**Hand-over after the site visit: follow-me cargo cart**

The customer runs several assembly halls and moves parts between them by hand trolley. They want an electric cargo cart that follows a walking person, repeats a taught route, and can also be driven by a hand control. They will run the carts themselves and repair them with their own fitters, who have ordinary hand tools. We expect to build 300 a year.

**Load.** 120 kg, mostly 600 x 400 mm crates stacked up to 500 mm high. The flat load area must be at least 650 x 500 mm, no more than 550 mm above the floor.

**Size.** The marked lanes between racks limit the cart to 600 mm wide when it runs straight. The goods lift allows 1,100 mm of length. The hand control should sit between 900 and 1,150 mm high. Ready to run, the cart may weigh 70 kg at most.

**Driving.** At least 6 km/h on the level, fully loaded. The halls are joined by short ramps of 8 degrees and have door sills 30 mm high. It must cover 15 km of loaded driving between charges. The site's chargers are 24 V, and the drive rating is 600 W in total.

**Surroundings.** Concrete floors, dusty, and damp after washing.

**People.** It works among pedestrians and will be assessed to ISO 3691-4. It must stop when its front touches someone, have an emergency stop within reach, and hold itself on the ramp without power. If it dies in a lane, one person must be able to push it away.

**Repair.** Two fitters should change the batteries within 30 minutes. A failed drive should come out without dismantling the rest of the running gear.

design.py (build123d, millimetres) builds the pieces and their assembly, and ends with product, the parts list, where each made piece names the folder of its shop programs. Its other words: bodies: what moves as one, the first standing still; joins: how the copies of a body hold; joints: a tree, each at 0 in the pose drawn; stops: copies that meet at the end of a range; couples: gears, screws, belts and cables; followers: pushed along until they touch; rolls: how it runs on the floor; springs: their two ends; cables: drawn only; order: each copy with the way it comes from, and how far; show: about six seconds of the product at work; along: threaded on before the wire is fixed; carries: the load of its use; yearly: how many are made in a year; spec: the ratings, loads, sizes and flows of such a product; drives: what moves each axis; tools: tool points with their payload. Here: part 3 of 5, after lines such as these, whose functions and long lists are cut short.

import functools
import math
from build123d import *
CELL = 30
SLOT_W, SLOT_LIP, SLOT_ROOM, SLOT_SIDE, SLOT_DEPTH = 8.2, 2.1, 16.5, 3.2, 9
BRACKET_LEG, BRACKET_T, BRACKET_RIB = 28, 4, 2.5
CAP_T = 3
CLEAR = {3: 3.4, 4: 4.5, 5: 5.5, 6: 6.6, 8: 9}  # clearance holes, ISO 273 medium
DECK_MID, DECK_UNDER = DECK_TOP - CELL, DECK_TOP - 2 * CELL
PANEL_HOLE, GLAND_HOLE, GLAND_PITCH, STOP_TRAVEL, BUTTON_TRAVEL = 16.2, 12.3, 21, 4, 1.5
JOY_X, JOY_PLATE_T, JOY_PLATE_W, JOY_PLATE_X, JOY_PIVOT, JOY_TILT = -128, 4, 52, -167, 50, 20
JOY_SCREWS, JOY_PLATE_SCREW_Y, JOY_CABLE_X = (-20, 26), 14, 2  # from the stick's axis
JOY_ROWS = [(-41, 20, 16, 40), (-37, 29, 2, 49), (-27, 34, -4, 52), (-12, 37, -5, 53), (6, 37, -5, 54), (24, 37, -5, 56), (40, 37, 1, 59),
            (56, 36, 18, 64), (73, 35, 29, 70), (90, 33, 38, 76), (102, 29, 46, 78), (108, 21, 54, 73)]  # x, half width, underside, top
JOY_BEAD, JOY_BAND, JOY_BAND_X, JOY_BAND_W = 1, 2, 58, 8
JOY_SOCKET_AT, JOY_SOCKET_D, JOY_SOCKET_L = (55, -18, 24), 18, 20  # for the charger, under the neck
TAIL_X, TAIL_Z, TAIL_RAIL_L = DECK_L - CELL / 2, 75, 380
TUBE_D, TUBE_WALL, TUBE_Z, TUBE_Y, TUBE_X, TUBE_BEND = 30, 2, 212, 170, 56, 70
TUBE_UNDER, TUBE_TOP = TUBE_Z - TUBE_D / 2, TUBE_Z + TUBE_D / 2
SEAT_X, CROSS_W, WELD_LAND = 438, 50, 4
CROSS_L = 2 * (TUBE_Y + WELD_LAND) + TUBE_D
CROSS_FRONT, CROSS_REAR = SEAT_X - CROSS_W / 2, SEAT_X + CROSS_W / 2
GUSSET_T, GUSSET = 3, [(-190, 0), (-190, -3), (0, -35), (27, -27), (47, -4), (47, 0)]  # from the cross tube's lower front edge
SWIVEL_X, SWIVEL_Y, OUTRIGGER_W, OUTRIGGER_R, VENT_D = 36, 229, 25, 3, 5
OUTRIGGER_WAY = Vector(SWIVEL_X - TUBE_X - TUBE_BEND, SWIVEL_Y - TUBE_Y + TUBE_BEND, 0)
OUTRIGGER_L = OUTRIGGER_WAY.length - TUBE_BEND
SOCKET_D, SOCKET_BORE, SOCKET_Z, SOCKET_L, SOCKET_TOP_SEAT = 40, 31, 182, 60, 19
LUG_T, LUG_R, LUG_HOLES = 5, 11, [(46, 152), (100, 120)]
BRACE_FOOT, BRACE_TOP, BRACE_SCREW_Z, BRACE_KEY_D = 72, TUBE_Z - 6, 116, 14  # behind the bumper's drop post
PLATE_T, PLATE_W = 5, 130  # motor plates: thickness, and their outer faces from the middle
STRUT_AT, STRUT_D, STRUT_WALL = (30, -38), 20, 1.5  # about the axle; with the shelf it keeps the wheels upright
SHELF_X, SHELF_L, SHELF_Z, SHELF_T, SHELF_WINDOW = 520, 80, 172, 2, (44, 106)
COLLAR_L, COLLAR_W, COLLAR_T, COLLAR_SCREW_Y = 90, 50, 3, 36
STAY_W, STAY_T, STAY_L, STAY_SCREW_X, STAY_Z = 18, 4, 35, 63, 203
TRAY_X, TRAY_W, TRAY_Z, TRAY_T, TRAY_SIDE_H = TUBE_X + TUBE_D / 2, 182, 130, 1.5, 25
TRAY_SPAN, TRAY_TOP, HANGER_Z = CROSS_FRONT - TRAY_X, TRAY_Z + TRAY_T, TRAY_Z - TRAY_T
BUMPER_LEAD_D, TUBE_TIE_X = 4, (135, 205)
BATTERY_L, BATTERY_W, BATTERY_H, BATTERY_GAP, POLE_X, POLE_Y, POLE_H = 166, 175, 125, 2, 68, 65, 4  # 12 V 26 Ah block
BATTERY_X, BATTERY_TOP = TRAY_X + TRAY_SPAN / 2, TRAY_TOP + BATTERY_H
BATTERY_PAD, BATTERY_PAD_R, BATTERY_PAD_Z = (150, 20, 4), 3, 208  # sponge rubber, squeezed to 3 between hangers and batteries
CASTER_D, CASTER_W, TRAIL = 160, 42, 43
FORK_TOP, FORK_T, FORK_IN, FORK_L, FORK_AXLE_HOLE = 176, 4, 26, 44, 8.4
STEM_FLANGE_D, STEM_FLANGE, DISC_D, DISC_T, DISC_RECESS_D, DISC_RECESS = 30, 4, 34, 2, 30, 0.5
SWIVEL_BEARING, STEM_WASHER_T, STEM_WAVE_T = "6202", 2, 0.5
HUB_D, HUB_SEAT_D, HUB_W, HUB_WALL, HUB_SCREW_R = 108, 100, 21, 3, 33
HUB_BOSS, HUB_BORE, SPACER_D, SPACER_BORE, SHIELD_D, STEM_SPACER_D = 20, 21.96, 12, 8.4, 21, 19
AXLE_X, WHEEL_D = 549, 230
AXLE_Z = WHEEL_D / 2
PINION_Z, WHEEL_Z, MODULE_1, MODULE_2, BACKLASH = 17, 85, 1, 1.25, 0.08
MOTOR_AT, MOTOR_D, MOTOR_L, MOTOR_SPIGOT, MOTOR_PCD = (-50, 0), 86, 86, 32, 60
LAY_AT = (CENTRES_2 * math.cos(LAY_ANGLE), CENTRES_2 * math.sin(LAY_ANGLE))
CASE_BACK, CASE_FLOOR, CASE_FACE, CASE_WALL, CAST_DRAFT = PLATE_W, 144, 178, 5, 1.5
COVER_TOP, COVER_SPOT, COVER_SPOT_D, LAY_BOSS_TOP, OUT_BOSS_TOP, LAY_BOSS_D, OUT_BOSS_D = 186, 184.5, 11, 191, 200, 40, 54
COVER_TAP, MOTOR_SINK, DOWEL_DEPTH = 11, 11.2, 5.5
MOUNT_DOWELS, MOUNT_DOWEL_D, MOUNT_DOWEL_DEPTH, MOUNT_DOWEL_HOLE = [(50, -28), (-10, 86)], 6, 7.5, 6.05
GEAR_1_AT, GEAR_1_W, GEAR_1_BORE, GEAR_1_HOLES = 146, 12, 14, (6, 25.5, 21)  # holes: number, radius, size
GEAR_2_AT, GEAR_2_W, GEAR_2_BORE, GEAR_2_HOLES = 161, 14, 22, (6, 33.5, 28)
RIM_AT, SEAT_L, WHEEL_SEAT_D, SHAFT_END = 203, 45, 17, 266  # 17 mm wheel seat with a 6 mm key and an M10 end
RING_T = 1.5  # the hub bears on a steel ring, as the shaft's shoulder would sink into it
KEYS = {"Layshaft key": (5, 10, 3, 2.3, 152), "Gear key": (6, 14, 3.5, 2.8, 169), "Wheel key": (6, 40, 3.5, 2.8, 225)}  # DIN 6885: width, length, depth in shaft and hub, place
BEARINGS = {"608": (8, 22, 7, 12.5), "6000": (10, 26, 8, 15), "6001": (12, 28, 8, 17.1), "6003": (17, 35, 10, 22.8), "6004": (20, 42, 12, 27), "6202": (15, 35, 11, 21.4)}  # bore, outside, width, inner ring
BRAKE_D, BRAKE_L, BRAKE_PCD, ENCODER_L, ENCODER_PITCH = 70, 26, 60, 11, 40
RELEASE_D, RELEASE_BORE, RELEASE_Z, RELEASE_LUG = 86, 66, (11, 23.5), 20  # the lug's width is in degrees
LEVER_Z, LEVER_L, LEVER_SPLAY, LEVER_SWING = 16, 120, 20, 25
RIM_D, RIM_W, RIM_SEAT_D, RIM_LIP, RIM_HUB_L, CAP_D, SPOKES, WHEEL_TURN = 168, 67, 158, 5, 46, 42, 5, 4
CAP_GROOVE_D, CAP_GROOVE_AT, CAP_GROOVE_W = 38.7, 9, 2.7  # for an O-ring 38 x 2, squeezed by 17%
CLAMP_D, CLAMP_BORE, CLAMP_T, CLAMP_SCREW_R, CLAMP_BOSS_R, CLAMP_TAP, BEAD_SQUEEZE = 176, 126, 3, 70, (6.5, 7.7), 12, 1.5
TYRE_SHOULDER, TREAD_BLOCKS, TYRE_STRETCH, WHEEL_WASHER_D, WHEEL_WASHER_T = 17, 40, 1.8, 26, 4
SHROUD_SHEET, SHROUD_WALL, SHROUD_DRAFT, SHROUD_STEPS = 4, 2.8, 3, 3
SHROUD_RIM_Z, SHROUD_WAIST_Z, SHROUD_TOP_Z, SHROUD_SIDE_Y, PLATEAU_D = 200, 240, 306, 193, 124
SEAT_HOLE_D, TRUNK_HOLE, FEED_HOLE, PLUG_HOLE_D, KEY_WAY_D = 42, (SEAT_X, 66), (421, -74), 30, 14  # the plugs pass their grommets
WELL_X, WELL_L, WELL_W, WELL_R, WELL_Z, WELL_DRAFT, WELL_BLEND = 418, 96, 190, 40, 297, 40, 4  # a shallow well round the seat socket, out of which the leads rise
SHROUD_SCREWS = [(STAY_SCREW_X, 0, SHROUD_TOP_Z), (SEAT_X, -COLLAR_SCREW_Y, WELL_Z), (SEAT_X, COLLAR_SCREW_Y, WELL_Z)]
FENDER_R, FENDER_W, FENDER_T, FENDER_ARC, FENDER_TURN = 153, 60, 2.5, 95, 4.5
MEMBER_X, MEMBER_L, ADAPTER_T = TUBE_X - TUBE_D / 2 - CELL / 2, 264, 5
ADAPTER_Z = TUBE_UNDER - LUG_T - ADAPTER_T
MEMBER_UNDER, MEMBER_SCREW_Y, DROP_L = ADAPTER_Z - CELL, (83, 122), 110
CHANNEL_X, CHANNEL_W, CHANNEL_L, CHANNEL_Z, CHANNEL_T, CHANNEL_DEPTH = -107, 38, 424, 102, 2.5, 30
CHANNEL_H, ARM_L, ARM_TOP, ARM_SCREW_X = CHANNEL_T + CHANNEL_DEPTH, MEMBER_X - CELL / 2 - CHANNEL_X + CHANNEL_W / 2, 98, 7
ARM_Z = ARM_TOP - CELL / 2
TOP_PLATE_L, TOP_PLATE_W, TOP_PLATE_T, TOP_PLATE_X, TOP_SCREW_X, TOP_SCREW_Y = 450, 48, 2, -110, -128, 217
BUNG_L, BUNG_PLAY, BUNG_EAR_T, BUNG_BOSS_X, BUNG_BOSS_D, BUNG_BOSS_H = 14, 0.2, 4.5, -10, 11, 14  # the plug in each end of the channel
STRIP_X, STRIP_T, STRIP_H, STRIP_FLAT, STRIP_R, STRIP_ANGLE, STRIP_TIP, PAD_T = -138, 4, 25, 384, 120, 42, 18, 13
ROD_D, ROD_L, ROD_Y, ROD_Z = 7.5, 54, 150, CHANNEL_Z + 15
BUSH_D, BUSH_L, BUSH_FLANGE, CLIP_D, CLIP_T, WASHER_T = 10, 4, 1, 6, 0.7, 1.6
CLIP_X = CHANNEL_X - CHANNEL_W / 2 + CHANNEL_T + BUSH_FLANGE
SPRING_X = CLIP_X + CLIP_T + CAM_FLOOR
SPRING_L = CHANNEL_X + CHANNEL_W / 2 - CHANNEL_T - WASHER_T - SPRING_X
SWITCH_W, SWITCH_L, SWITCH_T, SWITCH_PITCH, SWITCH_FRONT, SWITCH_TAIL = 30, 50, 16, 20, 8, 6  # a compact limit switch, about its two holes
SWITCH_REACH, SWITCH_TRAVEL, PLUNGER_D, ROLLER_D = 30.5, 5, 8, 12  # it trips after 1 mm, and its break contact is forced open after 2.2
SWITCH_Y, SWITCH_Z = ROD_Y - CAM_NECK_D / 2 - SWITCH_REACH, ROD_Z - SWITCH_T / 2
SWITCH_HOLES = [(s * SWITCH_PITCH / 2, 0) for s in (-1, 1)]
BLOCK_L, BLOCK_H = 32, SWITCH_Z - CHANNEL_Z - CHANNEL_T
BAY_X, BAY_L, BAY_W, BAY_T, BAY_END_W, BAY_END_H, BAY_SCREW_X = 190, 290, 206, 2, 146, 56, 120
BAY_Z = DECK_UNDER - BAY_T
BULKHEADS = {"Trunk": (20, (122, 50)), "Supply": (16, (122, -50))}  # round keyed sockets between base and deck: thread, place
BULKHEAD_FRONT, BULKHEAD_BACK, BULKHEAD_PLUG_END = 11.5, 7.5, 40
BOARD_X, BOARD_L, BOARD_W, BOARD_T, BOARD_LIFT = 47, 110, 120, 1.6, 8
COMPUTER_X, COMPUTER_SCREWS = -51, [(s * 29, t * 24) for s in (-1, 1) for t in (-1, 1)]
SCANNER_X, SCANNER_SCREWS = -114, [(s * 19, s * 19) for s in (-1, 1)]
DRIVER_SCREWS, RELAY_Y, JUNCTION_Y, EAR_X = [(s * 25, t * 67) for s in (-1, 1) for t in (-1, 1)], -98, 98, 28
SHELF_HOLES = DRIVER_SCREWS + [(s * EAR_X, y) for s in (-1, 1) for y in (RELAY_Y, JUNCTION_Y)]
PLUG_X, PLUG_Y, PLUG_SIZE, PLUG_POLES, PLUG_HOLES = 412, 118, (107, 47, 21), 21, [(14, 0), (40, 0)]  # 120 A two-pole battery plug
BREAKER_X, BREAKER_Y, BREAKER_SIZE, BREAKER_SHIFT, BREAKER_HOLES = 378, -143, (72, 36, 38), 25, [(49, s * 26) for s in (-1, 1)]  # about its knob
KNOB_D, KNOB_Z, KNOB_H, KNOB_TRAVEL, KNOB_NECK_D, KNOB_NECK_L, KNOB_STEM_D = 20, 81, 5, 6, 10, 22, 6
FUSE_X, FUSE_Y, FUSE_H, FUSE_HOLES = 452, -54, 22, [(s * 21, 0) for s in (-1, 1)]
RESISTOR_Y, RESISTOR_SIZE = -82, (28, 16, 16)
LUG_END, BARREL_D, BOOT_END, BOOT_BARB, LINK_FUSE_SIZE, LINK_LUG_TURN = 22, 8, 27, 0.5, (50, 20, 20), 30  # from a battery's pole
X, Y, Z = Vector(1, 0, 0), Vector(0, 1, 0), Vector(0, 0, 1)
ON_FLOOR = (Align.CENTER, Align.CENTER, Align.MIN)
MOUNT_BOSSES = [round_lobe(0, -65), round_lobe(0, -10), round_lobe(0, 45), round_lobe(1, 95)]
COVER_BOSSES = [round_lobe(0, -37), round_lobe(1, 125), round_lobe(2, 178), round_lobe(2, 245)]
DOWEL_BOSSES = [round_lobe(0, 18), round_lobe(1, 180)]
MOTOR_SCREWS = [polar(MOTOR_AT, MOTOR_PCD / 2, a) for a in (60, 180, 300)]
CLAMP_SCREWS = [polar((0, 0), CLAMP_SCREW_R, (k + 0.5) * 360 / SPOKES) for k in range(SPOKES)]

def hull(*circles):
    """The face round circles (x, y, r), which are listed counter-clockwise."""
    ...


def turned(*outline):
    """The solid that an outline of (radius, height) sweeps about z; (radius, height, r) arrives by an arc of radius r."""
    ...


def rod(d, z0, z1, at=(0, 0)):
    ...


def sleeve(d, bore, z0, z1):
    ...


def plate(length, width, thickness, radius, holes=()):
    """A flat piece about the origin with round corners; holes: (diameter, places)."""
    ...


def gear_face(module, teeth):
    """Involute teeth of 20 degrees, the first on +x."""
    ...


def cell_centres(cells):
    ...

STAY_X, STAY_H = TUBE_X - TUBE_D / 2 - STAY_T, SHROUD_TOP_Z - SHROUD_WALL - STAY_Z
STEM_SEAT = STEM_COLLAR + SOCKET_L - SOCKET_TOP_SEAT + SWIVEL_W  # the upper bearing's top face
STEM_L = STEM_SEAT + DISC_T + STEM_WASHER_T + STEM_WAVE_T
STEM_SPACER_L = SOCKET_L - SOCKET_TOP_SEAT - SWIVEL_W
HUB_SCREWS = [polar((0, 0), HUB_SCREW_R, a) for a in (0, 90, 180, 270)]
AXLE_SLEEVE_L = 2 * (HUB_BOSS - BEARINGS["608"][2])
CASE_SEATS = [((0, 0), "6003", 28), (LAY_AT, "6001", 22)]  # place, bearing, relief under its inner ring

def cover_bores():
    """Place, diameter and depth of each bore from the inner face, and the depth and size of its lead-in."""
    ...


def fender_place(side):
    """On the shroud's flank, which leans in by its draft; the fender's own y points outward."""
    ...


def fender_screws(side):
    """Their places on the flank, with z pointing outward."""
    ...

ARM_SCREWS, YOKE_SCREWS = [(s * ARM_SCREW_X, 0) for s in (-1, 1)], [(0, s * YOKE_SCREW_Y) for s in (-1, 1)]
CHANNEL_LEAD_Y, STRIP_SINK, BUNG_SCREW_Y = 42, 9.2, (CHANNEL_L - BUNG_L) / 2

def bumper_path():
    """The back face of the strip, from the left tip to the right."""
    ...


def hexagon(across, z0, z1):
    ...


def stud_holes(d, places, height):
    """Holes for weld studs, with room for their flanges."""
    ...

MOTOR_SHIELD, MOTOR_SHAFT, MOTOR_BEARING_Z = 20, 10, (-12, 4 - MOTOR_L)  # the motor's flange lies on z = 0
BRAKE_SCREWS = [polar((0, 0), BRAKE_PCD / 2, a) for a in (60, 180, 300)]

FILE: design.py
def make_motor_can():
    """The steel can with the brush-end shield, four brush holders and their slotted caps."""
    r, brushes = MOTOR_D / 2 - 1, 18 - MOTOR_L
    with BuildPart() as can:
        add(turned((6, -MOTOR_L), (r, -MOTOR_L), (r, -MOTOR_SHIELD), (r - 3, -MOTOR_SHIELD), (r - 3, 12 - MOTOR_L), (13, 12 - MOTOR_L), (13, 4 - MOTOR_L), (6, 4 - MOTOR_L)))
        for k in range(4):
            way = X.rotate(Axis.Z, 45 + 90 * k)
            add(Solid.make_cylinder(5.5, r - 14, Plane(way * 15.1 + Z * brushes, z_dir=way)))
            add(Solid.make_box(1.2, 12, 2, Plane(way * r + Z * brushes, x_dir=Z, z_dir=way).shift_origin(way * r + Z * (brushes - 0.6) - way.cross(Z) * 6)), mode=Mode.SUBTRACT)
        add([rod(4, -MOTOR_L, 11 - MOTOR_L, at) for at in BRAKE_SCREWS], mode=Mode.SUBTRACT)
    return can.part


def make_motor_magnet():
    with BuildPart() as magnet:
        with BuildSketch(Plane.XZ):
            Polygon((31, -60), (MOTOR_D / 2 - 4, -60), (MOTOR_D / 2 - 4, -22), (31, -22), align=None)
        revolve(axis=Axis.Z, revolution_arc=72)
    return magnet.part


def make_motor_armature():
    """Laminations, end windings and commutator on a shaft whose nose is the first pinion."""
    r, end = MOTOR_SHAFT / 2, -MOTOR_L - BRAKE_L
    with BuildPart() as armature:
        add(turned((0, end - 9), (3, end - 9), (3, end), (r, end), (r, 12 - MOTOR_L), (7, 12 - MOTOR_L), (7, 13 - MOTOR_L), (15, 13 - MOTOR_L), (15, -61), (25, -61), (25, -57), (30.4, -57),
                   (30.4, -23), (25, -23), (25, -15), (7, -15), (7, -12), (r, -12), (r, -4), (7, -4), (7, 16), (0, 16)))
        extrude(Pos(0, 0, GEAR_1_AT - CASE_BACK - 1) * gear_face(MODULE_1, PINION_Z), GEAR_1_W + 2, dir=Z)
        with Locations((r - 0.5, 0, end)):
            Box(2, 8, BRAKE_L, align=(Align.MIN, Align.CENTER, Align.MIN), mode=Mode.SUBTRACT)  # flat for the brake hub
    return armature.part


ENCODER_SCREWS = [(0, s * ENCODER_PITCH / 2) for s in (-1, 1)]
RELEASE_TAPS = {s: Rot(0, 0, s * LEVER_SWING / 2) * Pos(RELEASE_D / 2, 0, LEVER_Z) * Rot(0, 90 + LEVER_SPLAY, 0) for s in (-1, 1)}  # for a left and a right lever


def release_sector(z0, z1, degrees):
    """A stretch of the release ring, on the side away from the lever."""
    with BuildPart() as sector:
        with BuildSketch(Plane.XZ.rotated((0, 0, 180 - degrees / 2))):
            Polygon((RELEASE_BORE / 2, z0), (RELEASE_D / 2, z0), (RELEASE_D / 2, z1), (RELEASE_BORE / 2, z1), align=None)
        revolve(axis=Axis.Z, revolution_arc=degrees)
    return sector.part


def make_brake_magnet():
    """Flange on z = 0, room for the disc, then the armature plate and the coil body."""
    r = BRAKE_D / 2
    with BuildPart() as brake:
        add(turned((9.5, 0), (r, 0), (r, 3), (r - 1, 3), (r - 1, 8), (r, 8), (r, BRAKE_L - 1), (r - 1, BRAKE_L), (9.5, BRAKE_L), (9.5, 8), (26, 8), (26, 3), (9.5, 3)))
        add([rod(CLEAR[4], 0, BRAKE_L, at) for at in BRAKE_SCREWS] + [rod(3, BRAKE_L - 7, BRAKE_L, at) for at in ENCODER_SCREWS], mode=Mode.SUBTRACT)
        add(sleeve(RELEASE_D, RELEASE_BORE, *RELEASE_Z), mode=Mode.SUBTRACT)
        add(release_sector(0, LEVER_Z, RELEASE_LUG))  # the release ring's stop; it holds the microswitch
    return brake.part


def make_brake_release():
    """A cam ring: turned, it lifts the armature plate off the disc. It latches at both ends of its swing."""
    with BuildPart() as ring:
        add(sleeve(RELEASE_D, RELEASE_BORE + 0.2, RELEASE_Z[0] + 0.1, RELEASE_Z[1] - 0.1))
        add([release_sector(0, LEVER_Z + 0.2, RELEASE_LUG + LEVER_SWING), *(tap * rod(6, -9, 3) for tap in RELEASE_TAPS.values())], mode=Mode.SUBTRACT)
    return ring.part


def make_brake_disc():
    with BuildPart() as disc:
        add(turned((MOTOR_SHAFT / 2, 1), (8, 1), (8, 3.1), (25, 3.1), (25, 7.9), (8, 7.9), (8, 13), (MOTOR_SHAFT / 2, 13)))
        with Locations((MOTOR_SHAFT / 2 - 0.5, 0, 1)):
            Box(1, 6, 12, align=(Align.MIN, Align.CENTER, Align.MIN))
    return disc.part


def make_brake_lever():
    with BuildPart() as lever:
        add(rod(6, -8, LEVER_L - 8))
        with Locations((0, 0, LEVER_L)):
            Sphere(10)
    return lever.part


def make_encoder_case():
    with BuildPart() as case:
        add([plate(9, ENCODER_PITCH + 8, 2, 4, [(CLEAR[3], ENCODER_SCREWS)]), rod(30, 0, ENCODER_L)])
        add([rod(27, 1.5, ENCODER_L - 1.5), rod(11, 0, 2)], mode=Mode.SUBTRACT)
    return case.part


def make_encoder_disc():
    return turned((3, 1.6), (5, 1.6), (5, 5), (12.5, 5), (12.5, 5.6), (5, 5.6), (5, 8), (3, 8))


def make_battery():
    poles = [(POLE_X, s * POLE_Y) for s in (-1, 1)]
    with BuildPart() as battery:
        add(plate(BATTERY_L - 1, BATTERY_W - 1, BATTERY_H - 18, 4))
        with Locations((0, 0, BATTERY_H - 18)):
            add(plate(BATTERY_L, BATTERY_W, 18, 4))
        add([rod(14, BATTERY_H, BATTERY_H + POLE_H, at) for at in poles])
        add([rod(5, BATTERY_H - 7, BATTERY_H + POLE_H, at) for at in poles], mode=Mode.SUBTRACT)
        with BuildSketch(Plane.XY.offset(BATTERY_H)), Locations((-44, 0)):  # the handle lies folded in the lid
            RectangleRounded(60, 120, 12)
            with Locations((6, 0)):
                RectangleRounded(52, 112, 8, mode=Mode.SUBTRACT)
                RectangleRounded(32, 96, 4)
        extrude(amount=-9, mode=Mode.SUBTRACT)
    return battery.part


def make_battery_strap():
    """Round one battery and the tray, about the tray's underside."""
    half, top = TRAY_W / 2, TRAY_T + BATTERY_H
    loop = [(-half + 3, 3), (half - 3, 3), (half - 3, TRAY_SIDE_H + 1), (BATTERY_W / 2 - 0.2, top - 3), (-BATTERY_W / 2 + 0.2, top - 3), (-half + 3, TRAY_SIDE_H + 1)]
    with BuildPart() as strap:
        with BuildSketch(Plane.YZ):
            add(hull(*[(y, z, 4.5) for y, z in loop]))
            add(hull(*[(y, z, 3) for y, z in loop]), mode=Mode.SUBTRACT)
        extrude(amount=12.5, both=True)
        with Locations((0, 20, top + 1)):
            Box(30, 26, 5, align=ON_FLOOR)  # cam buckle
    return strap.part


POLE_GAP = BATTERY_L + BATTERY_GAP - 2 * POLE_X


def barrel(d, x0, x1):
    return Solid.make_cylinder(d / 2, x1 - x0, Plane((x0, 0, BARREL_D / 2), z_dir=X))


def make_ring_terminal():
    with BuildPart() as lug:
        with Locations((6, 0, 0)):
            add(plate(23, 11, 1, 5, [(CLEAR[5], [(-6, 0)])]))
        add(barrel(BARREL_D, 10, LUG_END))
    return lug.part


LINK_FUSE_END = BOOT_END + 1 + LINK_FUSE_SIZE[0]


def make_link_fuse():
    """A covered holder that is screwed to one pole and lies on that battery's lid; a limp loop of cable leads on to the other battery."""
    length = LINK_FUSE_SIZE[0]
    with BuildPart() as holder:
        add([make_ring_terminal(), barrel(BARREL_D, LUG_END, LINK_FUSE_END - length)])
        with Locations((LINK_FUSE_END - length / 2, 0, -POLE_H)):
            add(plate(*LINK_FUSE_SIZE, 4))
    return holder.part


def make_pole_boot():
    """A hood over the pole; its slit sleeve snaps over the terminal's barrel."""
    def opening(x0, x1, width):
        return Solid.make_box(x1 - x0, width, POLE_H + BARREL_D / 2, Plane((x0, -width / 2, -POLE_H)))

    with BuildPart() as boot:
        with BuildSketch(Plane.XY.offset(0.5 - POLE_H)):
            add(hull((0, 0, 9), (14, 0, 8)))
        extrude(amount=13.5)
        fillet(boot.edges().group_by(Axis.Z)[-1], 2)
        add(barrel(BARREL_D + 3, 14, BOOT_END))
        add([rod(14.4, -POLE_H, 6), opening(0, 18, 11.4), opening(18, BOOT_END, BARREL_D - 2 * BOOT_BARB), barrel(BARREL_D, 0, BOOT_END)], mode=Mode.SUBTRACT)
    return boot.part


def eared_case(size, ears, holes, sockets=()):
    """A cased unit on a flange; sockets: (x, y, z, length, width, height) of each plug on it."""
    with BuildPart() as case:
        add([plate(*size, 4), plate(*ears, 3, 3, [(CLEAR[4], holes)])])
        for *at, length, width, height in sockets:
            with Locations(tuple(at)):
                Box(length, width, height)
    return case.part


DRIVER_SIZE, RELAY_SIZE, JUNCTION_SIZE = (70, 120, 30), (44, 38, 36), (36, 40, 24)
MOTOR_PLUG_Y, ENCODER_PLUG_Y, POWER_PLUG_Y, SIGNAL_PLUG_Y, DRIVER_ROW_X, JUNCTION_PITCH = 48, 20, 45, 20, -20, 12


def make_motor_driver():
    plugs = [(38, s * y, 15, 8, *size) for y, size in ((MOTOR_PLUG_Y, (22, 14)), (ENCODER_PLUG_Y, (10, 10))) for s in (-1, 1)]
    plugs += [(DRIVER_ROW_X, s * y, 33, 12, 14, 8) for y in (POWER_PLUG_Y, SIGNAL_PLUG_Y) for s in (-1, 1)]
    return eared_case(DRIVER_SIZE, (70, 146), DRIVER_SCREWS, plugs)


def make_breaker():
    """About its knob, which stands on a slim neck, a finger's height above the shroud. Both terminals are on its rear face."""
    length, width, height = BREAKER_SIZE
    with BuildPart() as case:
        with Locations((BREAKER_SHIFT, 0)):
            add(plate(length, width, height, 4))
        with Locations((BREAKER_HOLES[0][0], 0)):
            add(plate(14, width + 30, 3, 4))
        with Locations(*[(BREAKER_SHIFT + length / 2, s * 9, height - 16) for s in (-1, 1)]):
            Box(12, 12, 14)
        waist = KNOB_Z - KNOB_NECK_L
        add(turned((0, height), (KNOB_D / 2, height), (KNOB_D / 2, waist), (KNOB_NECK_D / 2, waist + 5, 6), (KNOB_NECK_D / 2, KNOB_Z), (0, KNOB_Z)))
        add([rod(KNOB_STEM_D + 0.1, KNOB_Z - 20, KNOB_Z), *stud_holes(4, BREAKER_HOLES, 3)], mode=Mode.SUBTRACT)
    return case.part


def make_breaker_knob():
    """Drawn pressed in: on. It springs out on overload, and is pulled out to isolate the batteries."""
    r, top = KNOB_D / 2, KNOB_Z + KNOB_H
    return turned((0, KNOB_Z - 20), (KNOB_STEM_D / 2, KNOB_Z - 20), (KNOB_STEM_D / 2, KNOB_Z), (r - 0.5, KNOB_Z), (r, KNOB_Z + 0.5), (r, top - 1), (0, top, -60))


def make_power_relay():
    return eared_case(RELAY_SIZE, (68, 20), [(s * EAR_X, 0) for s in (-1, 1)], [(s * 11, t * 9, RELAY_SIZE[2] + 3, 12, 12, 8) for s, t in ((-1, 1), (-1, -1), (1, 1))])


def make_junction_block():
    length, _, height = JUNCTION_SIZE
    plugs = [(-length / 2 - 2, k * JUNCTION_PITCH, 17, 6, 9, 9) for k in (-1, 0, 1)] + [(x, y, height + 2, 10, w, 6) for x, y, w in ((-6, 6, 20), (-6, -13, 9), (12, -13, 9))]
    return eared_case(JUNCTION_SIZE, (68, 20), [(s * EAR_X, 0) for s in (-1, 1)], plugs)

def make_battery_plug():
    length, width, height = PLUG_SIZE
    with BuildPart() as plug:
        add(plate(length, width, height, 2))
        with Locations((-10, 0, height)):
            Box(0.6, width, 2, mode=Mode.SUBTRACT)
        add(stud_holes(5, PLUG_HOLES, height), mode=Mode.SUBTRACT)
    return plug.part


def make_logic_fuse():
    with BuildPart() as holder:
        add([plate(28, 16, FUSE_H, 3), plate(52, 12, 3, 3)])
        add(stud_holes(4, FUSE_HOLES, 3), mode=Mode.SUBTRACT)
    return holder.part


def make_precharge_resistor():
    length, width, height = RESISTOR_SIZE
    with BuildPart() as resistor:
        add([plate(*RESISTOR_SIZE, 1), plate(52, width, 3, 3)])
        with Locations(*[(0, s * width / 2, z) for s in (-1, 1) for z in (6, 9, 12)]):
            Box(length, 3, 1.5, mode=Mode.SUBTRACT)  # cooling ribs
        add(stud_holes(4, FUSE_HOLES, 3), mode=Mode.SUBTRACT)
    return resistor.part


def make_bulkhead_socket(d):
    """Its flange lies behind the panel, on z = 0; the plug comes from +z. The pins are left out"""
    with BuildPart() as socket:
        add([rod(d, -BULKHEAD_BACK, BULKHEAD_FRONT), rod(d + 3, -2.5, 0)])
        add(rod(d - 2.8, 1, BULKHEAD_FRONT), mode=Mode.SUBTRACT)
        with Locations((0, d / 2 - 1.4, 1)):
            Box(2.2, 1.2, BULKHEAD_FRONT, align=ON_FLOOR, mode=Mode.SUBTRACT)  # for the plug's key
    return socket.part


def make_bulkhead_plug(d):
    """With its threaded ring, about the socket's origin."""
    r, ring = d / 2, BAY_T + 3.5
    return turned((0, 1.2), (r - 1.55, 1.2), (r - 1.55, BULKHEAD_FRONT), (r, BULKHEAD_FRONT), (r, ring), (r + 1.5, ring), (r + 1.5, 15), (r + 0.5, 15), (r + 0.5, 29), (6, 32), (6, BULKHEAD_PLUG_END), (0, BULKHEAD_PLUG_END))


def make_computer():
    with BuildPart() as computer:
        add(plate(80, 62, 26, 4))
        with Locations((0, 0, 26)), GridLocations(1, 8, 1, 6):
            Box(66, 3, 8, mode=Mode.SUBTRACT)  # cooling ribs
        add([rod(3, 0, 7, at) for at in COMPUTER_SCREWS], mode=Mode.SUBTRACT)
    return computer.part


def make_scanner_base():
    with BuildPart() as base:
        add(plate(50, 50, 35, 5))
        add([rod(3, 0, 7, at) for at in SCANNER_SCREWS] + [rod(6, 20, 35)], mode=Mode.SUBTRACT)
    return base.part


def make_scanner_window():
    return turned((24, 35), (24, 39), (22, 39), (20, 64), (21, 64), (21, 70), (0, 70), (0, 67), (18, 67), (20, 35))


def make_scanner_rotor():
    with BuildPart() as rotor:
        add([rod(5.9, 20, 36), rod(26, 36, 64)])
        split(bisect_by=Plane((0, 0, 51), z_dir=(1, 0, -1)))  # the 45 degree mirror
    return rotor.part


JOY_SEAM = Plane((0, 0, 30), z_dir=(-0.16, 0, 1))


def joystick_loft(more):
    with BuildPart() as case:
        for x, half, low, high in JOY_ROWS:
            with BuildSketch(Plane.YZ.offset(x - more * (x == JOY_ROWS[0][0]))):
                with Locations((0, (low + high) / 2)):
                    RectangleRounded(2 * (half + more), high - low + 2 * more, min(14, 0.4 * (high - low)) + more)
        loft()
    return case.part


@functools.cache
def joystick_case():
    """With a bead along its seam and a band round its neck."""
    bead = joystick_loft(JOY_BEAD) & JOY_SEAM.location * Box(2 * JOY_BAND_X, 100, 2 * JOY_BEAD, mode=Mode.PRIVATE)
    band = joystick_loft(JOY_BAND) & Pos(JOY_BAND_X, 0, 40) * Box(JOY_BAND_W, 100, 100, mode=Mode.PRIVATE)
    with BuildPart() as case:
        add([joystick_loft(0), bead, band])
        split(bisect_by=Plane.XY)
    return case.part


def make_joystick_base():
    with BuildPart() as base:
        add(joystick_case())
        split(bisect_by=JOY_SEAM, keep=Keep.BOTTOM)
        socket = Plane(JOY_SOCKET_AT, z_dir=X)
        add(Solid.make_cylinder(JOY_SOCKET_D / 2, JOY_SOCKET_L, socket))
        add(Solid.make_cylinder(JOY_SOCKET_D / 2 - 2, 4, socket.offset(JOY_SOCKET_L - 4)), mode=Mode.SUBTRACT)
        add([rod(5, 0, 10, (x, 0)) for x in JOY_SCREWS], mode=Mode.SUBTRACT)
    return base.part


def make_joystick_top():
    with BuildPart() as top:
        add(joystick_case())
        split(bisect_by=JOY_SEAM)
        with Locations(Location((82, 0, 70), (0, -19, 0))):
            add(plate(44, 46, 7, 8))  # key pad
        with Locations((97, 0, 76)):
            add(turned((0, 0), (11, 0), (10, 13), (8, 14), (0, 14)))  # speed knob
        extrude(Pos(97, 0, 81) * hull((0, 0, 7), (-21, 0, 2.5)), 6, dir=Z)  # its pointer
        add(turned((0, JOY_PIVOT), (7, JOY_PIVOT), (24, JOY_PIVOT), (26, JOY_PIVOT + 4), (26, JOY_PIVOT + 12), (0, JOY_PIVOT + 12)), mode=Mode.SUBTRACT)
        with Locations((0, 0, JOY_PIVOT)):
            Sphere(8.05, mode=Mode.SUBTRACT)
    return top.part


def make_joystick_lever():
    """Knob and bellows on their gimbal ball."""
    folds = [p for z, r in ((9, 21), (19, 19), (29, 21)) for p in ((r - 9, z - 2), (r, z), (r, z + 3, -2), (r - 9, z + 6))]
    return turned((0, -8), (5, 6.245, -8), (5, 7), *folds, (6, 41), (7, 43), (10, 66, 200), (0, 80, -11))


def make_panel_nut(d=16):
    with BuildPart() as nut:
        add(hexagon(d + 3, 0, 3))
        add(rod(d, 0, 3), mode=Mode.SUBTRACT)
    return nut.part


def make_stop_body():
    return turned((0, -26), (7.5, -26), (7.5, -12), (8, -12), (8, 0), (14, 0), (14, 6), (12, 8), (6.05, 8), (6.05, -STOP_TRAVEL), (0, -STOP_TRAVEL))


def make_stop_head():
    with BuildPart() as head:
        add(turned((0, 0), (6, 0), (6, 8 + STOP_TRAVEL), (17, 8 + STOP_TRAVEL), (20, 15), (20, 20), (17, 23, -4), (0, 26, -55)))
        with Locations((0, 0, 12)), PolarLocations(20.8, 20):
            Cylinder(2, 8, align=ON_FLOOR, mode=Mode.SUBTRACT)
    return head.part


def make_button_body():
    return turned((0, -20), (7.5, -20), (7.5, -10), (8, -10), (8, 0), (11, 0), (11, 7), (10, 8), (6.55, 8), (6.55, -BUTTON_TRAVEL - 3), (0, -BUTTON_TRAVEL - 3))


def make_button_cap():
    return turned((0, -3), (6.5, -3), (6.5, 9), (0, 9.6, -40))


PLUNGER_FOOT, SWITCH_HEAD = -4, SWITCH_FRONT + 4


def along_switch(d, y0, y1):
    return Solid.make_cylinder(d / 2, y1 - y0, Plane((0, y0, SWITCH_T / 2), z_dir=Y))


def make_switch_case():
    """The plunger points along y, and the lead leaves at the other end."""
    rear = SWITCH_FRONT - SWITCH_L
    with BuildPart() as case:
        with Locations((0, rear + SWITCH_L / 2)):
            add(plate(SWITCH_W, SWITCH_L, SWITCH_T, 2))
        add([along_switch(PLUNGER_D + 4, SWITCH_FRONT, SWITCH_HEAD), along_switch(8, rear - SWITCH_TAIL, rear)])
        add([along_switch(PLUNGER_D + 0.1, PLUNGER_FOOT - SWITCH_TRAVEL, SWITCH_HEAD), *(rod(4.2, 0, SWITCH_T, at) for at in SWITCH_HOLES)], mode=Mode.SUBTRACT)
    return case.part


def make_switch_plunger():
    axle = SWITCH_REACH - ROLLER_D / 2
    with BuildPart() as plunger:
        add([along_switch(PLUNGER_D, PLUNGER_FOOT, axle + 2), rod(ROLLER_D, SWITCH_T / 2 - 2, SWITCH_T / 2 + 2, (0, axle))])
    return plunger.part


# ---------------------------------------------------------------- placing, and the order of assembly

# For service: the breaker's knob, pulled up between two fingers, isolates the batteries from outside. The deck sheet uncovers board and computer. After the two plugs under the tray,
# the seat bolt and two screws at the tail, the deck lifts off with mast and tail; after three more the shroud passes over the plugs and uncovers batteries, fuses and driver.
# A drive draws out sideways after its wheel, lever, leads and four bolts.
# Every screw that has no lock nut is set with medium threadlocker

PLACES, BODIES, JOINS, ORDER = {}, {"frame": []}, [], []
SIDES = {"left": -1, "right": 1}


def at(origin, z=Z, x=X):
    return Location(Plane(Vector(origin), x_dir=x, z_dir=z))


def listed(vector):
    return [round(v, 4) + 0 for v in vector]


def axis_of(place):
    return Plane(place).z_dir


def copy(piece, place, body="frame"):
    PLACES.setdefault(piece, []).append(place)
    BODIES.setdefault(body, []).append(name := f"{piece}-{len(PLACES[piece])}")
    return name


def step(steps, names, way, travel):
    steps.append({"put": names, "from": listed(Vector(way).normalized()), "travel": travel} if steps else {"put": names})
    return names


def put(steps, piece, place, way=None, travel=40, body="frame", **joins):
    """One copy, which comes down its own z unless a way is given; joins: kind = the copies that it is joined to."""
    name, = step(steps, [copy(piece, place, body)], axis_of(place) if way is None else way, travel)
    JOINS.extend([name, other, kind] for kind, others in joins.items() for other in ([others] if isinstance(others, str) else others))
    return name


def put_all(steps, piece, places, travel=25, body="frame"):
    """Several copies that come the same way."""
    return step(steps, [copy(piece, place, body) for place in places], axis_of(places[0]), travel)


def put_by(steps, piece, places, *moves, body="frame"):
    """Copies that come by several straight moves, listed from their place outward."""
    steps.append({"put": [copy(piece, place, body) for place in places], "path": [listed(move) for move in moves]})


def put_group(steps, name, group, way, travel):
    steps.append({"group": name, "steps": group})
    steps.append({"put": ["@" + name], "from": listed(Vector(way).normalized()), "travel": travel})


def put_bearing(steps, size, place, way, fixed, turning, travel=30, seat=None, shaft=None):
    """It is pressed by its tight ring: into a seat, or onto a shaft."""
    outer, inner = step(steps, [copy(f"Bearing {size} outer ring", place, fixed), copy(f"Bearing {size} inner ring", place, turning)], way, travel)
    JOINS.append([outer, seat, "press"] if seat else [inner, shaft, "press"])


def hammer_nuts(steps, seats, d=6):
    """seats lie on a profile's face, with x along the slot. Each nut drops in lengthwise and turns a quarter."""
    for seat in seats:
        put(steps, f"Hammer nut M{d}", seat * Pos(0, 0, -SLOT_LIP), travel=12)
        steps[-1]["turn"] = {"at": listed(seat.position), "axis": listed(axis_of(seat)), "angle": 90}


def slot_screws(steps, seats, thickness, d=6, kind="Button screw"):
    length = 8 if d == 4 else 10 if thickness < 4 else 12
    put_all(steps, f"{kind} M{d}x{length}", [seat * Pos(0, 0, thickness) for seat in seats], 40)


def bolt_on(steps, piece, place, holes, thickness, slot, d=6, kind="Button screw"):
    """A plate that lies on profiles with its own z = 0; slot: the way that their slots run."""
    seats = [at((place * Pos(*hole)).position, axis_of(place), slot) for hole in holes]
    hammer_nuts(steps, seats, d)
    name = put(steps, piece, place, travel=12)
    slot_screws(steps, seats, thickness, d, kind)
    return name


def bracket(steps, corner, first, second, cells=1):
    """A bracket in the corner between two faces, each given as its normal and the way its slot runs (None: a tapped hole)."""
    place = at(corner, first[0], second[0])
    rows = [[at(Vector(corner) + other * CELL / 2 + Plane(place).y_dir * y, normal, slot or other) for y, _ in cell_centres(cells)]
            for (normal, slot), other in ((first, second[0]), (second, first[0]))]
    hammer_nuts(steps, rows[0] + (rows[1] if second[1] else []))
    crossed = second[1] is None or abs(second[1].dot(first[0])) < 0.5
    put(steps, (("Bracket", "Cross bracket"), ("Double bracket", "Double cross bracket"))[cells - 1][crossed], place, first[0] + second[0], 12)
    for row in rows:
        slot_screws(steps, row, BRACKET_T)


def end_cap(steps, place, profile_copy, cells=1):
    put(steps, "Wide end cap" if cells == 2 else "End cap", place, travel=16, press=profile_copy)
    put(steps, "Countersunk screw M4x16", place * Pos(*cell_centres(cells)[-1], CAP_T), travel=17)


def clinched(steps, piece, place, d, seats, way, travel, weld):
    """A sheet piece that gets its self-clinching nuts before it is welded in."""
    group = []
    name = put(group, piece, place)
    JOINS.extend([name, other, "weld"] for other in weld)
    for seat in seats:
        put(group, f"Clinch nut M{d}", place * seat, travel=5, press=name)
    put_group(steps, f"{name} set", group, way, travel)
    return name


def tie_on(steps, piece, place, around):
    steps.append({"put": [put([], piece, place, tie=around)], "in_place": "tied"})


# What stands on weld studs on the cross tube: place, holes, stud, height under its nuts
STUDDED = {"Battery plug": (Pos(PLUG_X, PLUG_Y, TUBE_TOP), PLUG_HOLES, (5, 30), PLUG_SIZE[2]), "Logic fuse": (at((FUSE_X, FUSE_Y, TUBE_TOP), Z, Y), FUSE_HOLES, (4, 10), 3),
           "Breaker": (Pos(BREAKER_X, BREAKER_Y, TUBE_TOP), BREAKER_HOLES, (4, 10), 3), "Precharge resistor": (at((CROSS_REAR, RESISTOR_Y, TUBE_Z), X, Y), FUSE_HOLES, (4, 10), 3)}


def weld_frame(steps):
    tube = put(steps, "Main tube", Pos(0, 0, TUBE_Z))
    cross = put(steps, "Cross tube", at((SEAT_X, 0, TUBE_Z), Y), X, weld=tube)
    sockets, plates = {}, []
    for side in SIDES.values():
        put(steps, "Cross cap", at((SEAT_X, side * (CROSS_L / 2 - TUBE_WALL), TUBE_Z), Y * side), weld=cross)
        put(steps, "Frame gusset", at((CROSS_FRONT, side * TUBE_Y + GUSSET_T / 2, TUBE_UNDER), -Y), -Z, weld=[tube, cross])
        way = Vector(OUTRIGGER_WAY.X, side * OUTRIGGER_WAY.Y).normalized()
        arm = put(steps, "Outrigger", at(Vector(SWIVEL_X, side * SWIVEL_Y, TUBE_Z) - way * OUTRIGGER_L, way, Z.cross(way)), weld=tube)
        sockets[side] = put(steps, "Caster socket", Pos(SWIVEL_X, side * SWIVEL_Y, SOCKET_Z), way, weld=arm)
        a, b = [Vector(x, side * y, TUBE_UNDER - LUG_T) for x, y in LUG_HOLES]
        put(steps, "Frame lug", at((a + b) / 2, Z, b - a), -Z, weld=tube)
        nuts = [at((*xy, PLATE_T * (side > 0)), Z * side) for xy in MOUNT_BOSSES]
        plates.append(clinched(steps, "Motor plate", at((AXLE_X, side * (PLATE_W - PLATE_T / 2) + PLATE_T / 2, AXLE_Z), -Y), 6, nuts, X - Z, 40, [cross]))
    put(steps, "Tail tie", at((TAIL_X - CELL / 2, 0, TAIL_Z), -X, Y), X, weld=plates)
    put(steps, "Axle strut", at((AXLE_X + STRUT_AT[0], 0, AXLE_Z + STRUT_AT[1]), Y), -X, 50, weld=plates)
    clinched(steps, "Shelf", Pos(SHELF_X, 0, SHELF_Z), 4, [at(xy, -Z) for xy in SHELF_HOLES], X, 110, plates)
    brace = put(steps, "Bumper brace", Pos(TUBE_X, 0, 0), -Z, weld=tube)
    put(steps, "Cross cap", at((TUBE_X, 0, BRACE_FOOT + TUBE_WALL), -Z, Y), weld=brace)
    hangers = [put(steps, "Tray hanger", at((x + way.X * TRAY_T, 0, HANGER_Z), Z, -way), way, weld=on) for x, way, on in ((TRAY_X, X, [tube, brace]), (CROSS_FRONT, -X, cross))]
    put(steps, "Battery tray", Pos(BATTERY_X, 0, TRAY_Z), travel=100, weld=hangers)
    clinched(steps, "Shroud stay", Pos(STAY_X, 0, SHROUD_TOP_Z - SHROUD_WALL), 5, [at((STAY_SCREW_X - STAY_X, 0, -STAY_T), -Z)], -X, 40, [tube])
    socket = put(steps, "Seat socket", Pos(SEAT_X, 0, TUBE_TOP), weld=cross)
    clinched(steps, "Shroud collar", Pos(SEAT_X, 0, WELL_Z - SHROUD_WALL - COLLAR_T), 5, [at((0, s * COLLAR_SCREW_Y, 0), -Z) for s in (-1, 1)], Z, 90, [socket])
    for place, holes, (d, length), _ in STUDDED.values():
        for xy in holes:
            put(steps, f"Weld stud M{d}x{length}", place * Pos(*xy), weld=cross)
    return sockets


def meshed(turn, centre, other):
    """How far a pinion at other is turned to mesh with the wheel at centre."""
    line = math.degrees(math.atan2(other[1] - centre[1], other[0] - centre[0]))
    return line + 180 + 180 / PINION_Z - (turn - line) * WHEEL_Z / PINION_Z


def put_key(steps, name, shaft, shaft_d, body, on):
    _, _, depth, _, z = KEYS[name]
    return put(steps, name, shaft * at((shaft_d / 2 - depth, 0, z), X, Z), travel=8, body=body, press=on)


def build_drive(steps, hand, side):
    out, wheel, lay, rotor = Y * side, f"{hand} wheel", f"{hand} layshaft", f"{hand} armature"
    on = lambda xy, w, turn=0: at((AXLE_X, 0, AXLE_Z), out) * Pos(xy[0], -side * xy[1], w) * Rot(0, 0, -side * turn)
    flipped = Rot(180, 0, 0)
    lay_turn = meshed(WHEEL_TURN, (0, 0), LAY_AT)
    rotor_turn = meshed(lay_turn, LAY_AT, MOTOR_AT)
    out_axis, lay_axis = on((0, 0), 0, WHEEL_TURN), on(LAY_AT, 0, lay_turn)
    motor, armature_at = on(MOTOR_AT, CASE_BACK), on(MOTOR_AT, CASE_BACK, rotor_turn)
    drive, lay_set, out_set, cover_set, wheel_set, cap_set = [], [], [], [], [], []

    case = put(drive, f"{hand.title()} gear case", on((0, 0), 0))
    for xy in MOUNT_DOWELS:
        put(drive, "Dowel 6x12", on(xy, CASE_BACK + MOUNT_DOWEL_DEPTH) * flipped, travel=12, press=case)
    parts = [copy("Motor shield", motor), copy("Motor can", motor), copy("Motor armature", armature_at, rotor)]
    parts += [copy("Motor magnet", motor * Rot(0, 0, 9 + 90 * k)) for k in range(4)]
    parts += [copy(f"Motor bearing {ring} ring", motor * Pos(0, 0, z), body) for z in MOTOR_BEARING_Z for ring, body in (("outer", "frame"), ("inner", rotor))]
    step(drive, parts, -out, 40)
    put_all(drive, "Countersunk screw M5x20", [on(xy, CASE_FLOOR) for xy in MOTOR_SCREWS], 60)

    # Each shaft gets its bearings on the bench; both then slide into the case in mesh
    layshaft = put(lay_set, "Layshaft", lay_axis, body=lay)
    put_key(lay_set, "Layshaft key", lay_axis, GEAR_1_BORE, lay, layshaft)
    put(lay_set, "First gear", lay_axis * Pos(0, 0, GEAR_1_AT), -out, 30, lay, press=layshaft)
    put(lay_set, "Gear spacer", lay_axis * Pos(0, 0, CASE_FLOOR), -out, 15, lay)
    shaft = put(out_set, "Output shaft", out_axis, body=wheel)
    put_key(out_set, "Gear key", out_axis, GEAR_2_BORE, wheel, shaft)
    put(out_set, "Output gear", out_axis * Pos(0, 0, GEAR_2_AT), out, 110, wheel, press=shaft)
    for group, (xy, inner, _), outer, body, on_shaft in ((out_set, CASE_SEATS[0], "6004", wheel, shaft), (lay_set, CASE_SEATS[1], "6001", lay, layshaft)):
        put_bearing(group, inner, on(xy, CASE_FLOOR - BEARINGS[inner][2]), -out, "frame", body, shaft=on_shaft)
        put_bearing(group, outer, on(xy, CASE_FACE), out, "frame", body, 90, shaft=on_shaft)
    put_group(out_set, f"{hand} layshaft set", lay_set, lay_axis.position - out_axis.position, 70)
    put_group(drive, f"{hand} gear train", out_set, out, 60)
    for xy in DOWEL_BOSSES:
        put(drive, "Dowel 4x10", on(xy, CASE_FACE - DOWEL_DEPTH), travel=10, press=case)

    cover = put(cover_set, f"{hand.title()} gear cover", on((0, 0), 0))
    put(cover_set, "Shaft seal", on((0, 0), CASE_FACE + cover_bores()[1][2]) * flipped, travel=25, press=cover)
    put_group(drive, f"{hand} cover set", cover_set, out, 90)  # on a grease fill; liquid gasket seals cover, motor flange and motor screws
    put_all(drive, "Cap screw M5x16", [on(xy, COVER_SPOT) for xy in COVER_BOSSES])

    brake, hub = (place * Pos(0, 0, -MOTOR_L) * flipped for place in (motor, armature_at))
    release = brake * Rot(0, 0, -side * LEVER_SWING / 2)
    JOINS.append([step(drive, [copy("Brake magnet", brake), copy("Brake disc", hub, rotor), copy("Brake release", release, f"{hand} release")], -out, 40)[1], parts[2], "press"])
    put_all(drive, "Cap screw M4x35", [brake * Pos(*xy, BRAKE_L) for xy in BRAKE_SCREWS], 40)
    encoder = brake * Pos(0, 0, BRAKE_L)
    JOINS.append([step(drive, [copy("Encoder case", encoder), copy("Encoder disc", encoder, rotor)], -out, 15)[1], parts[2], "press"])
    put_all(drive, "Button screw M3x8", [encoder * Pos(*xy, 2) for xy in ENCODER_SCREWS])
    put_group(steps, f"{hand} drive", drive, out, 200)
    put_all(steps, "Cap screw M6x65", [on(xy, COVER_SPOT) for xy in MOUNT_BOSSES], 70)
    lever = release * RELEASE_TAPS[side]
    put_by(steps, "Brake lever", [lever], axis_of(lever) * 45, Z * 160, body=f"{hand} release")

    put(steps, "Support ring", out_axis * Pos(0, 0, RIM_AT - RING_T), travel=70, body=wheel)
    put_key(steps, "Wheel key", out_axis, WHEEL_SEAT_D, wheel, shaft)
    rim_at = out_axis * Pos(0, 0, RIM_AT)
    rim = put(wheel_set, "Wheel rim", rim_at, body=wheel)
    put(wheel_set, "Drive tyre", rim_at, -out, 70, wheel, press=rim)
    put(wheel_set, "Tyre clamp", rim_at * Pos(0, 0, -CLAMP_T), -out, body=wheel)
    put_all(wheel_set, "Button screw M5x12", [rim_at * at((*xy, -CLAMP_T), -Z) for xy in CLAMP_SCREWS], body=wheel)
    put_group(steps, f"{hand} wheel set", wheel_set, out, 70)
    put(steps, "Wheel washer", rim_at * Pos(0, 0, RIM_HUB_L), body=wheel)
    put(steps, "Lock nut M10", rim_at * Pos(0, 0, RIM_HUB_L + WHEEL_WASHER_T), body=wheel)
    cap = put(cap_set, "Hub cap", rim_at * Pos(0, 0, RIM_HUB_L), body=wheel)
    ring = put([], "O-ring 38x2", rim_at * Pos(0, 0, RIM_HUB_L + CAP_GROOVE_AT + CAP_GROOVE_W / 2), body=wheel, press=[cap, rim])
    cap_set.append({"put": [ring], "in_place": "opened"})
    put_group(steps, f"{hand} cap set", cap_set, out, 30)


def build_caster(steps, hand, side, socket):
    swivel, wheel, out = f"{hand} swivel", f"{hand} caster wheel", Y * side
    top, axle = Pos(SWIVEL_X, side * SWIVEL_Y, FORK_TOP), Vector(SWIVEL_X + TRAIL, side * SWIVEL_Y, CASTER_D / 2)
    halves = [at(axle, out) * Rot(0, 0, 15), at(axle, -out) * Rot(0, 0, -15)]
    caster, roller = [], []
    tyre = put(roller, "Caster tyre", halves[0], body=wheel)
    hubs = [put(roller, "Caster hub", half, body=wheel, press=tyre) for half in halves]  # their screws squeeze the tyre between them
    put_all(roller, "Button screw M4x12", [halves[0] * Pos(*xy, HUB_WALL) for xy in HUB_SCREWS], body=wheel)
    put_all(roller, "Lock nut M4", [halves[1] * Pos(*xy, HUB_WALL) for xy in HUB_SCREWS], body=wheel)
    for half, hub in zip(halves, hubs):
        put_bearing(roller, "608", half * Pos(0, 0, AXLE_SLEEVE_L / 2), axis_of(half), wheel, swivel, seat=hub)
        if hub == hubs[0]:
            put(roller, "Axle sleeve", half * Pos(0, 0, -AXLE_SLEEVE_L / 2), -out, body=swivel)
        put(roller, "Axle shield", half * Pos(0, 0, HUB_BOSS), body=swivel)
    fork = put(caster, "Fork", top, body=swivel)
    put(caster, "Caster stem", top, body=swivel, weld=fork)
    put_group(caster, f"{hand} caster roller", roller, -Z, 130)
    put(caster, "Hexagon bolt M8x70", halves[0] * Pos(0, 0, FORK_IN + FORK_T), travel=72, body=swivel)
    put(caster, "Lock nut M8", halves[1] * Pos(0, 0, FORK_IN + FORK_T), body=swivel)

    seat = Pos(SWIVEL_X, side * SWIVEL_Y, SOCKET_Z)
    upper = seat * Pos(0, 0, SOCKET_L - SOCKET_TOP_SEAT)
    put_bearing(steps, SWIVEL_BEARING, seat, -Z, "frame", swivel, seat=socket)
    put(steps, "Stem spacer", upper * Pos(0, 0, -STEM_SPACER_L), travel=60, body=swivel)
    put_bearing(steps, SWIVEL_BEARING, upper, Z, "frame", swivel, seat=socket)
    put_group(steps, f"{hand} caster", caster, -Z, 62)
    put(steps, "Friction disc", top * Pos(0, 0, STEM_SEAT))
    for piece, z in (("Washer M10", STEM_SEAT + DISC_T), ("Wave washer M10", STEM_L - STEM_WAVE_T), ("Large washer M6", STEM_L), ("Button screw M6x12", STEM_L + WASHER_T)):
        put(steps, piece, top * Pos(0, 0, z), body=swivel)
    put(steps, "Socket plug", seat * Pos(0, 0, SOCKET_L), press=socket)


def switch_place(side):
    return at((CHANNEL_X, side * SWITCH_Y, SWITCH_Z), Z, X * side)


def build_bumper(steps):
    bumper, post_set = [], []
    member = put(bumper, "Cross member", at((MEMBER_X, -MEMBER_L / 2, ADAPTER_Z - CELL / 2), Y))
    post = put(post_set, "Drop post", at((MEMBER_X, 0, MEMBER_UNDER - DROP_L), Z, Y))
    put(post_set, "Button screw M8x20", Pos(MEMBER_X, 0, MEMBER_UNDER + SLOT_LIP))
    put_group(bumper, "drop post set", post_set, Y, MEMBER_L / 2 + CELL)
    for side in SIDES.values():
        end_cap(bumper, at((MEMBER_X, side * MEMBER_L / 2, ADAPTER_Z - CELL / 2), Y * side), member)
        bracket(bumper, (MEMBER_X, side * CELL / 2, MEMBER_UNDER), (-Z, Y), (Y * side, Z))
    bolt_on(bumper, "Bumper adapter", Pos(0, 0, ADAPTER_Z), [(MEMBER_X, s * y) for s in (-1, 1) for y in MEMBER_SCREW_Y], ADAPTER_T, Y, kind="Hexagon bolt")
    put(bumper, "Bumper arm", at((MEMBER_X - CELL / 2, 0, ARM_Z), -X, Y))
    on_brace = [at((MEMBER_X + CELL / 2, 0, z), X, Z) for z in (ARM_Z, BRACE_SCREW_Z)]
    hammer_nuts(bumper, on_brace[1:])
    end_cap(bumper, at((MEMBER_X, 0, MEMBER_UNDER - DROP_L), -Z), post)
    bracket(bumper, (MEMBER_X - CELL / 2, 0, ARM_TOP), (Z, X), (-X, Z))
    seats = [Pos(CHANNEL_X + x, y, ARM_TOP) for x, y in ARM_SCREWS]
    hammer_nuts(bumper, seats)
    put(bumper, "Bumper yoke", Pos(CHANNEL_X, 0, CHANNEL_Z))
    channel = put(bumper, "Bumper channel", Pos(CHANNEL_X, 0, CHANNEL_Z))
    floor = CHANNEL_Z + CHANNEL_T
    put_all(bumper, "Button screw M6x12", [Pos(CHANNEL_X + x, y, floor) for x, y in ARM_SCREWS + YOKE_SCREWS], 40)
    for hand, side in SIDES.items():
        on_rod = lambda x, way=X: at((x, side * ROD_Y, ROD_Z), way, -Z)
        put(bumper, "Plain bush", on_rod(CLIP_X - BUSH_FLANGE), travel=6, press=channel)
        spring_set = []
        put(spring_set, "Bumper cam", on_rod(CLIP_X + CLIP_T), body="bumper")
        put(spring_set, "Bumper spring", on_rod(SPRING_X))
        put(spring_set, "Washer M8", on_rod(SPRING_X + SPRING_L))
        put_group(bumper, f"{hand} spring set", spring_set, Z, 40)
        guide = put(bumper, "Bumper rod", on_rod(STRIP_X), -X, 50, "bumper")
        put(bumper, "E-clip", on_rod(CLIP_X), Z, 30, "bumper", snap=guide)
        switch = switch_place(side)
        put(bumper, "Switch block", switch * Pos(0, 0, -BLOCK_H))
        step(bumper, [copy("Switch case", switch), copy("Switch plunger", switch, f"{hand} switch plunger")], Z, 30)
        put_all(bumper, "Cap screw M4x30", [switch * Pos(*xy, SWITCH_T) for xy in SWITCH_HOLES], 45)
        put_all(bumper, "Lock nut M4", [switch * at((*xy, CHANNEL_Z - SWITCH_Z), -Z, Y) for xy in SWITCH_HOLES], 12)
        plug_set = []
        plug = put(plug_set, f"{hand.title()} channel plug", Pos(CHANNEL_X, side * CHANNEL_L / 2, floor))
        put(plug_set, "Insert M4x4", Pos(TOP_SCREW_X, side * TOP_SCREW_Y, CHANNEL_Z + CHANNEL_H), travel=8, press=plug)  # melted in
        put(plug_set, "Insert M4x6", at((CHANNEL_X, side * BUNG_SCREW_Y, floor), -Z), travel=8, press=plug)
        put_group(bumper, f"{hand} plug set", plug_set, Y * side, 2 * BUNG_L)
        put(bumper, "Button screw M4x8", at((CHANNEL_X, side * BUNG_SCREW_Y, CHANNEL_Z), -Z))
    outlet = at((CHANNEL_X, CHANNEL_LEAD_Y, CHANNEL_Z), -Z)
    put(bumper, "Cable gland", outlet, travel=20)
    put(bumper, "Gland nut", outlet * at((0, 0, -CHANNEL_T), -Z), travel=10)
    strip = put(bumper, "Bumper strip", Pos(STRIP_X, 0, ROD_Z), -X, body="bumper")
    put_all(bumper, "Countersunk screw M4x12", [at((STRIP_X - STRIP_T, s * ROD_Y, ROD_Z), -X, Y) for s in (-1, 1)], body="bumper")
    pad, path = put(bumper, "Bumper pad", Pos(STRIP_X, 0, ROD_Z), -X, body="bumper", glue=strip), bumper_path()
    for end in (0, 1):
        put(bumper, "Bumper tip", at(path @ end + (STRIP_X, 0, ROD_Z), (path % end) * (2 * end - 1), Z.cross(path % end)), travel=20, body="bumper", glue=[pad, strip])
    put(bumper, "Bumper plate", Pos(TOP_PLATE_X, 0, CHANNEL_Z + CHANNEL_H))
    put_all(bumper, "Button screw M4x6", [Pos(TOP_SCREW_X, s * TOP_SCREW_Y, CHANNEL_Z + CHANNEL_H + TOP_PLATE_T) for s in (-1, 1)])
    put_group(steps, "bumper set", bumper, -X, 160)
    for screw, seat in zip(("Cap screw M8x50", "Button screw M6x10"), on_brace):
        put(steps, screw, seat * Pos(0, 0, TUBE_WALL), travel=90)
    holes = [(x, s * y) for x, y in LUG_HOLES for s in (-1, 1)]
    put_all(steps, "Button screw M6x20", [at((*xy, ADAPTER_Z), -Z) for xy in holes])
    put_all(steps, "Lock nut M6", [Pos(*xy, TUBE_UNDER) for xy in holes], 12)
    for x in TUBE_TIE_X:
        tie_on(steps, "Tube tie", at((x, TUBE_Y, TUBE_Z), X, -Y), "Main tube-1")


SHELF_TOP, POLE_TOP = SHELF_Z + SHELF_T, BATTERY_TOP + POLE_H


LINK_LUG_WAY = Y.rotate(Axis.Z, LINK_LUG_TURN)

def fit_power(steps):
    for piece, (place, holes, (d, _), height) in STUDDED.items():
        step(steps, [copy(piece, place)] + ([copy("Breaker knob", place, "breaker knob")] if piece == "Breaker" else []), axis_of(place), 40)
        put_all(steps, f"Lock nut M{d}", [place * Pos(*xy, height) for xy in holes], 15)
    for piece, y in (("Motor driver", 0), ("Power relay", RELAY_Y), ("Junction block", JUNCTION_Y)):
        put(steps, piece, Pos(SHELF_X, y, SHELF_TOP), travel=70)
    put_all(steps, "Button screw M4x8", [Pos(SHELF_X + x, y, SHELF_TOP + 3) for x, y in SHELF_HOLES])
    pad = lambda x, way, on: put(steps, "Battery pad", at((x, 0, BATTERY_PAD_Z), way, Y), travel=20, glue=on)  # self-adhesive
    pad(TRAY_X + TRAY_T, X, "Tray hanger-1")
    pad(CROSS_FRONT - TRAY_T, -X, "Tray hanger-2")
    for s in (1, -1):
        x = BATTERY_X + s * (BATTERY_L + BATTERY_GAP) / 2
        battery = put(steps, "Battery", at((x, 0, TRAY_TOP), Z, X * -s), travel=180, rests="Battery tray-1")
        tie_on(steps, "Battery strap", Pos(x, 0, TRAY_Z), [battery, "Battery tray-1"])
        if s > 0:
            pad(x - (BATTERY_L - 1) / 2, -X, battery)
    for piece, s, t, way in (("Ring terminal", 1, 1, Y), ("Ring terminal", -1, 1, Y), ("Link fuse", 1, -1, Y), ("Ring terminal", -1, -1, LINK_LUG_WAY)):
        pole = at((BATTERY_X + s * POLE_GAP / 2, t * POLE_Y, POLE_TOP), Z, way)
        lug = put(steps, piece, pole)
        put(steps, "Button screw M5x10", pole * Pos(0, 0, 1))
        put(steps, "Pole boot", pole, travel=20, snap=lug)


def fit_shroud(steps):
    skin = []
    shroud = put(skin, "Shroud", Location())
    for hand, side in SIDES.items():
        put(skin, f"{hand.title()} nose trim", Location(), (-1, side, 2), 20, glue=shroud)  # by adhesive tape
        put(skin, "Fender", fender_place(side), Y * side)
        put_all(skin, "Button screw M4x12", [seat * Pos(0, 0, -SHROUD_WALL) * Rot(180, 0, 0) for seat in fender_screws(side)], 14)
        put_all(skin, "Lock nut M4", [seat * Pos(0, 0, FENDER_T) for seat in fender_screws(side)], 10)
    for x, y in (TRUNK_HOLE, FEED_HOLE):
        put(skin, "Shroud grommet", Pos(x, y, WELL_Z + 0.1), travel=12, snap=shroud)
    put_group(steps, "shroud set", skin, Z, 160)
    put_all(steps, "Washer M5", [Pos(*seat) for seat in SHROUD_SCREWS])
    put_all(steps, "Button screw M5x10", [Pos(x, y, z + 1) for x, y, z in SHROUD_SCREWS])


BOARD_Z = BAY_Z + BOARD_LIFT
SCANNER_AT = at((BAY_X + SCANNER_X, 0, BAY_Z), -Z, Y)
BULKHEADS_AT = {name: at((BAY_X + x, y, DECK_UNDER), -Z) for name, (_, (x, y)) in BULKHEADS.items()}
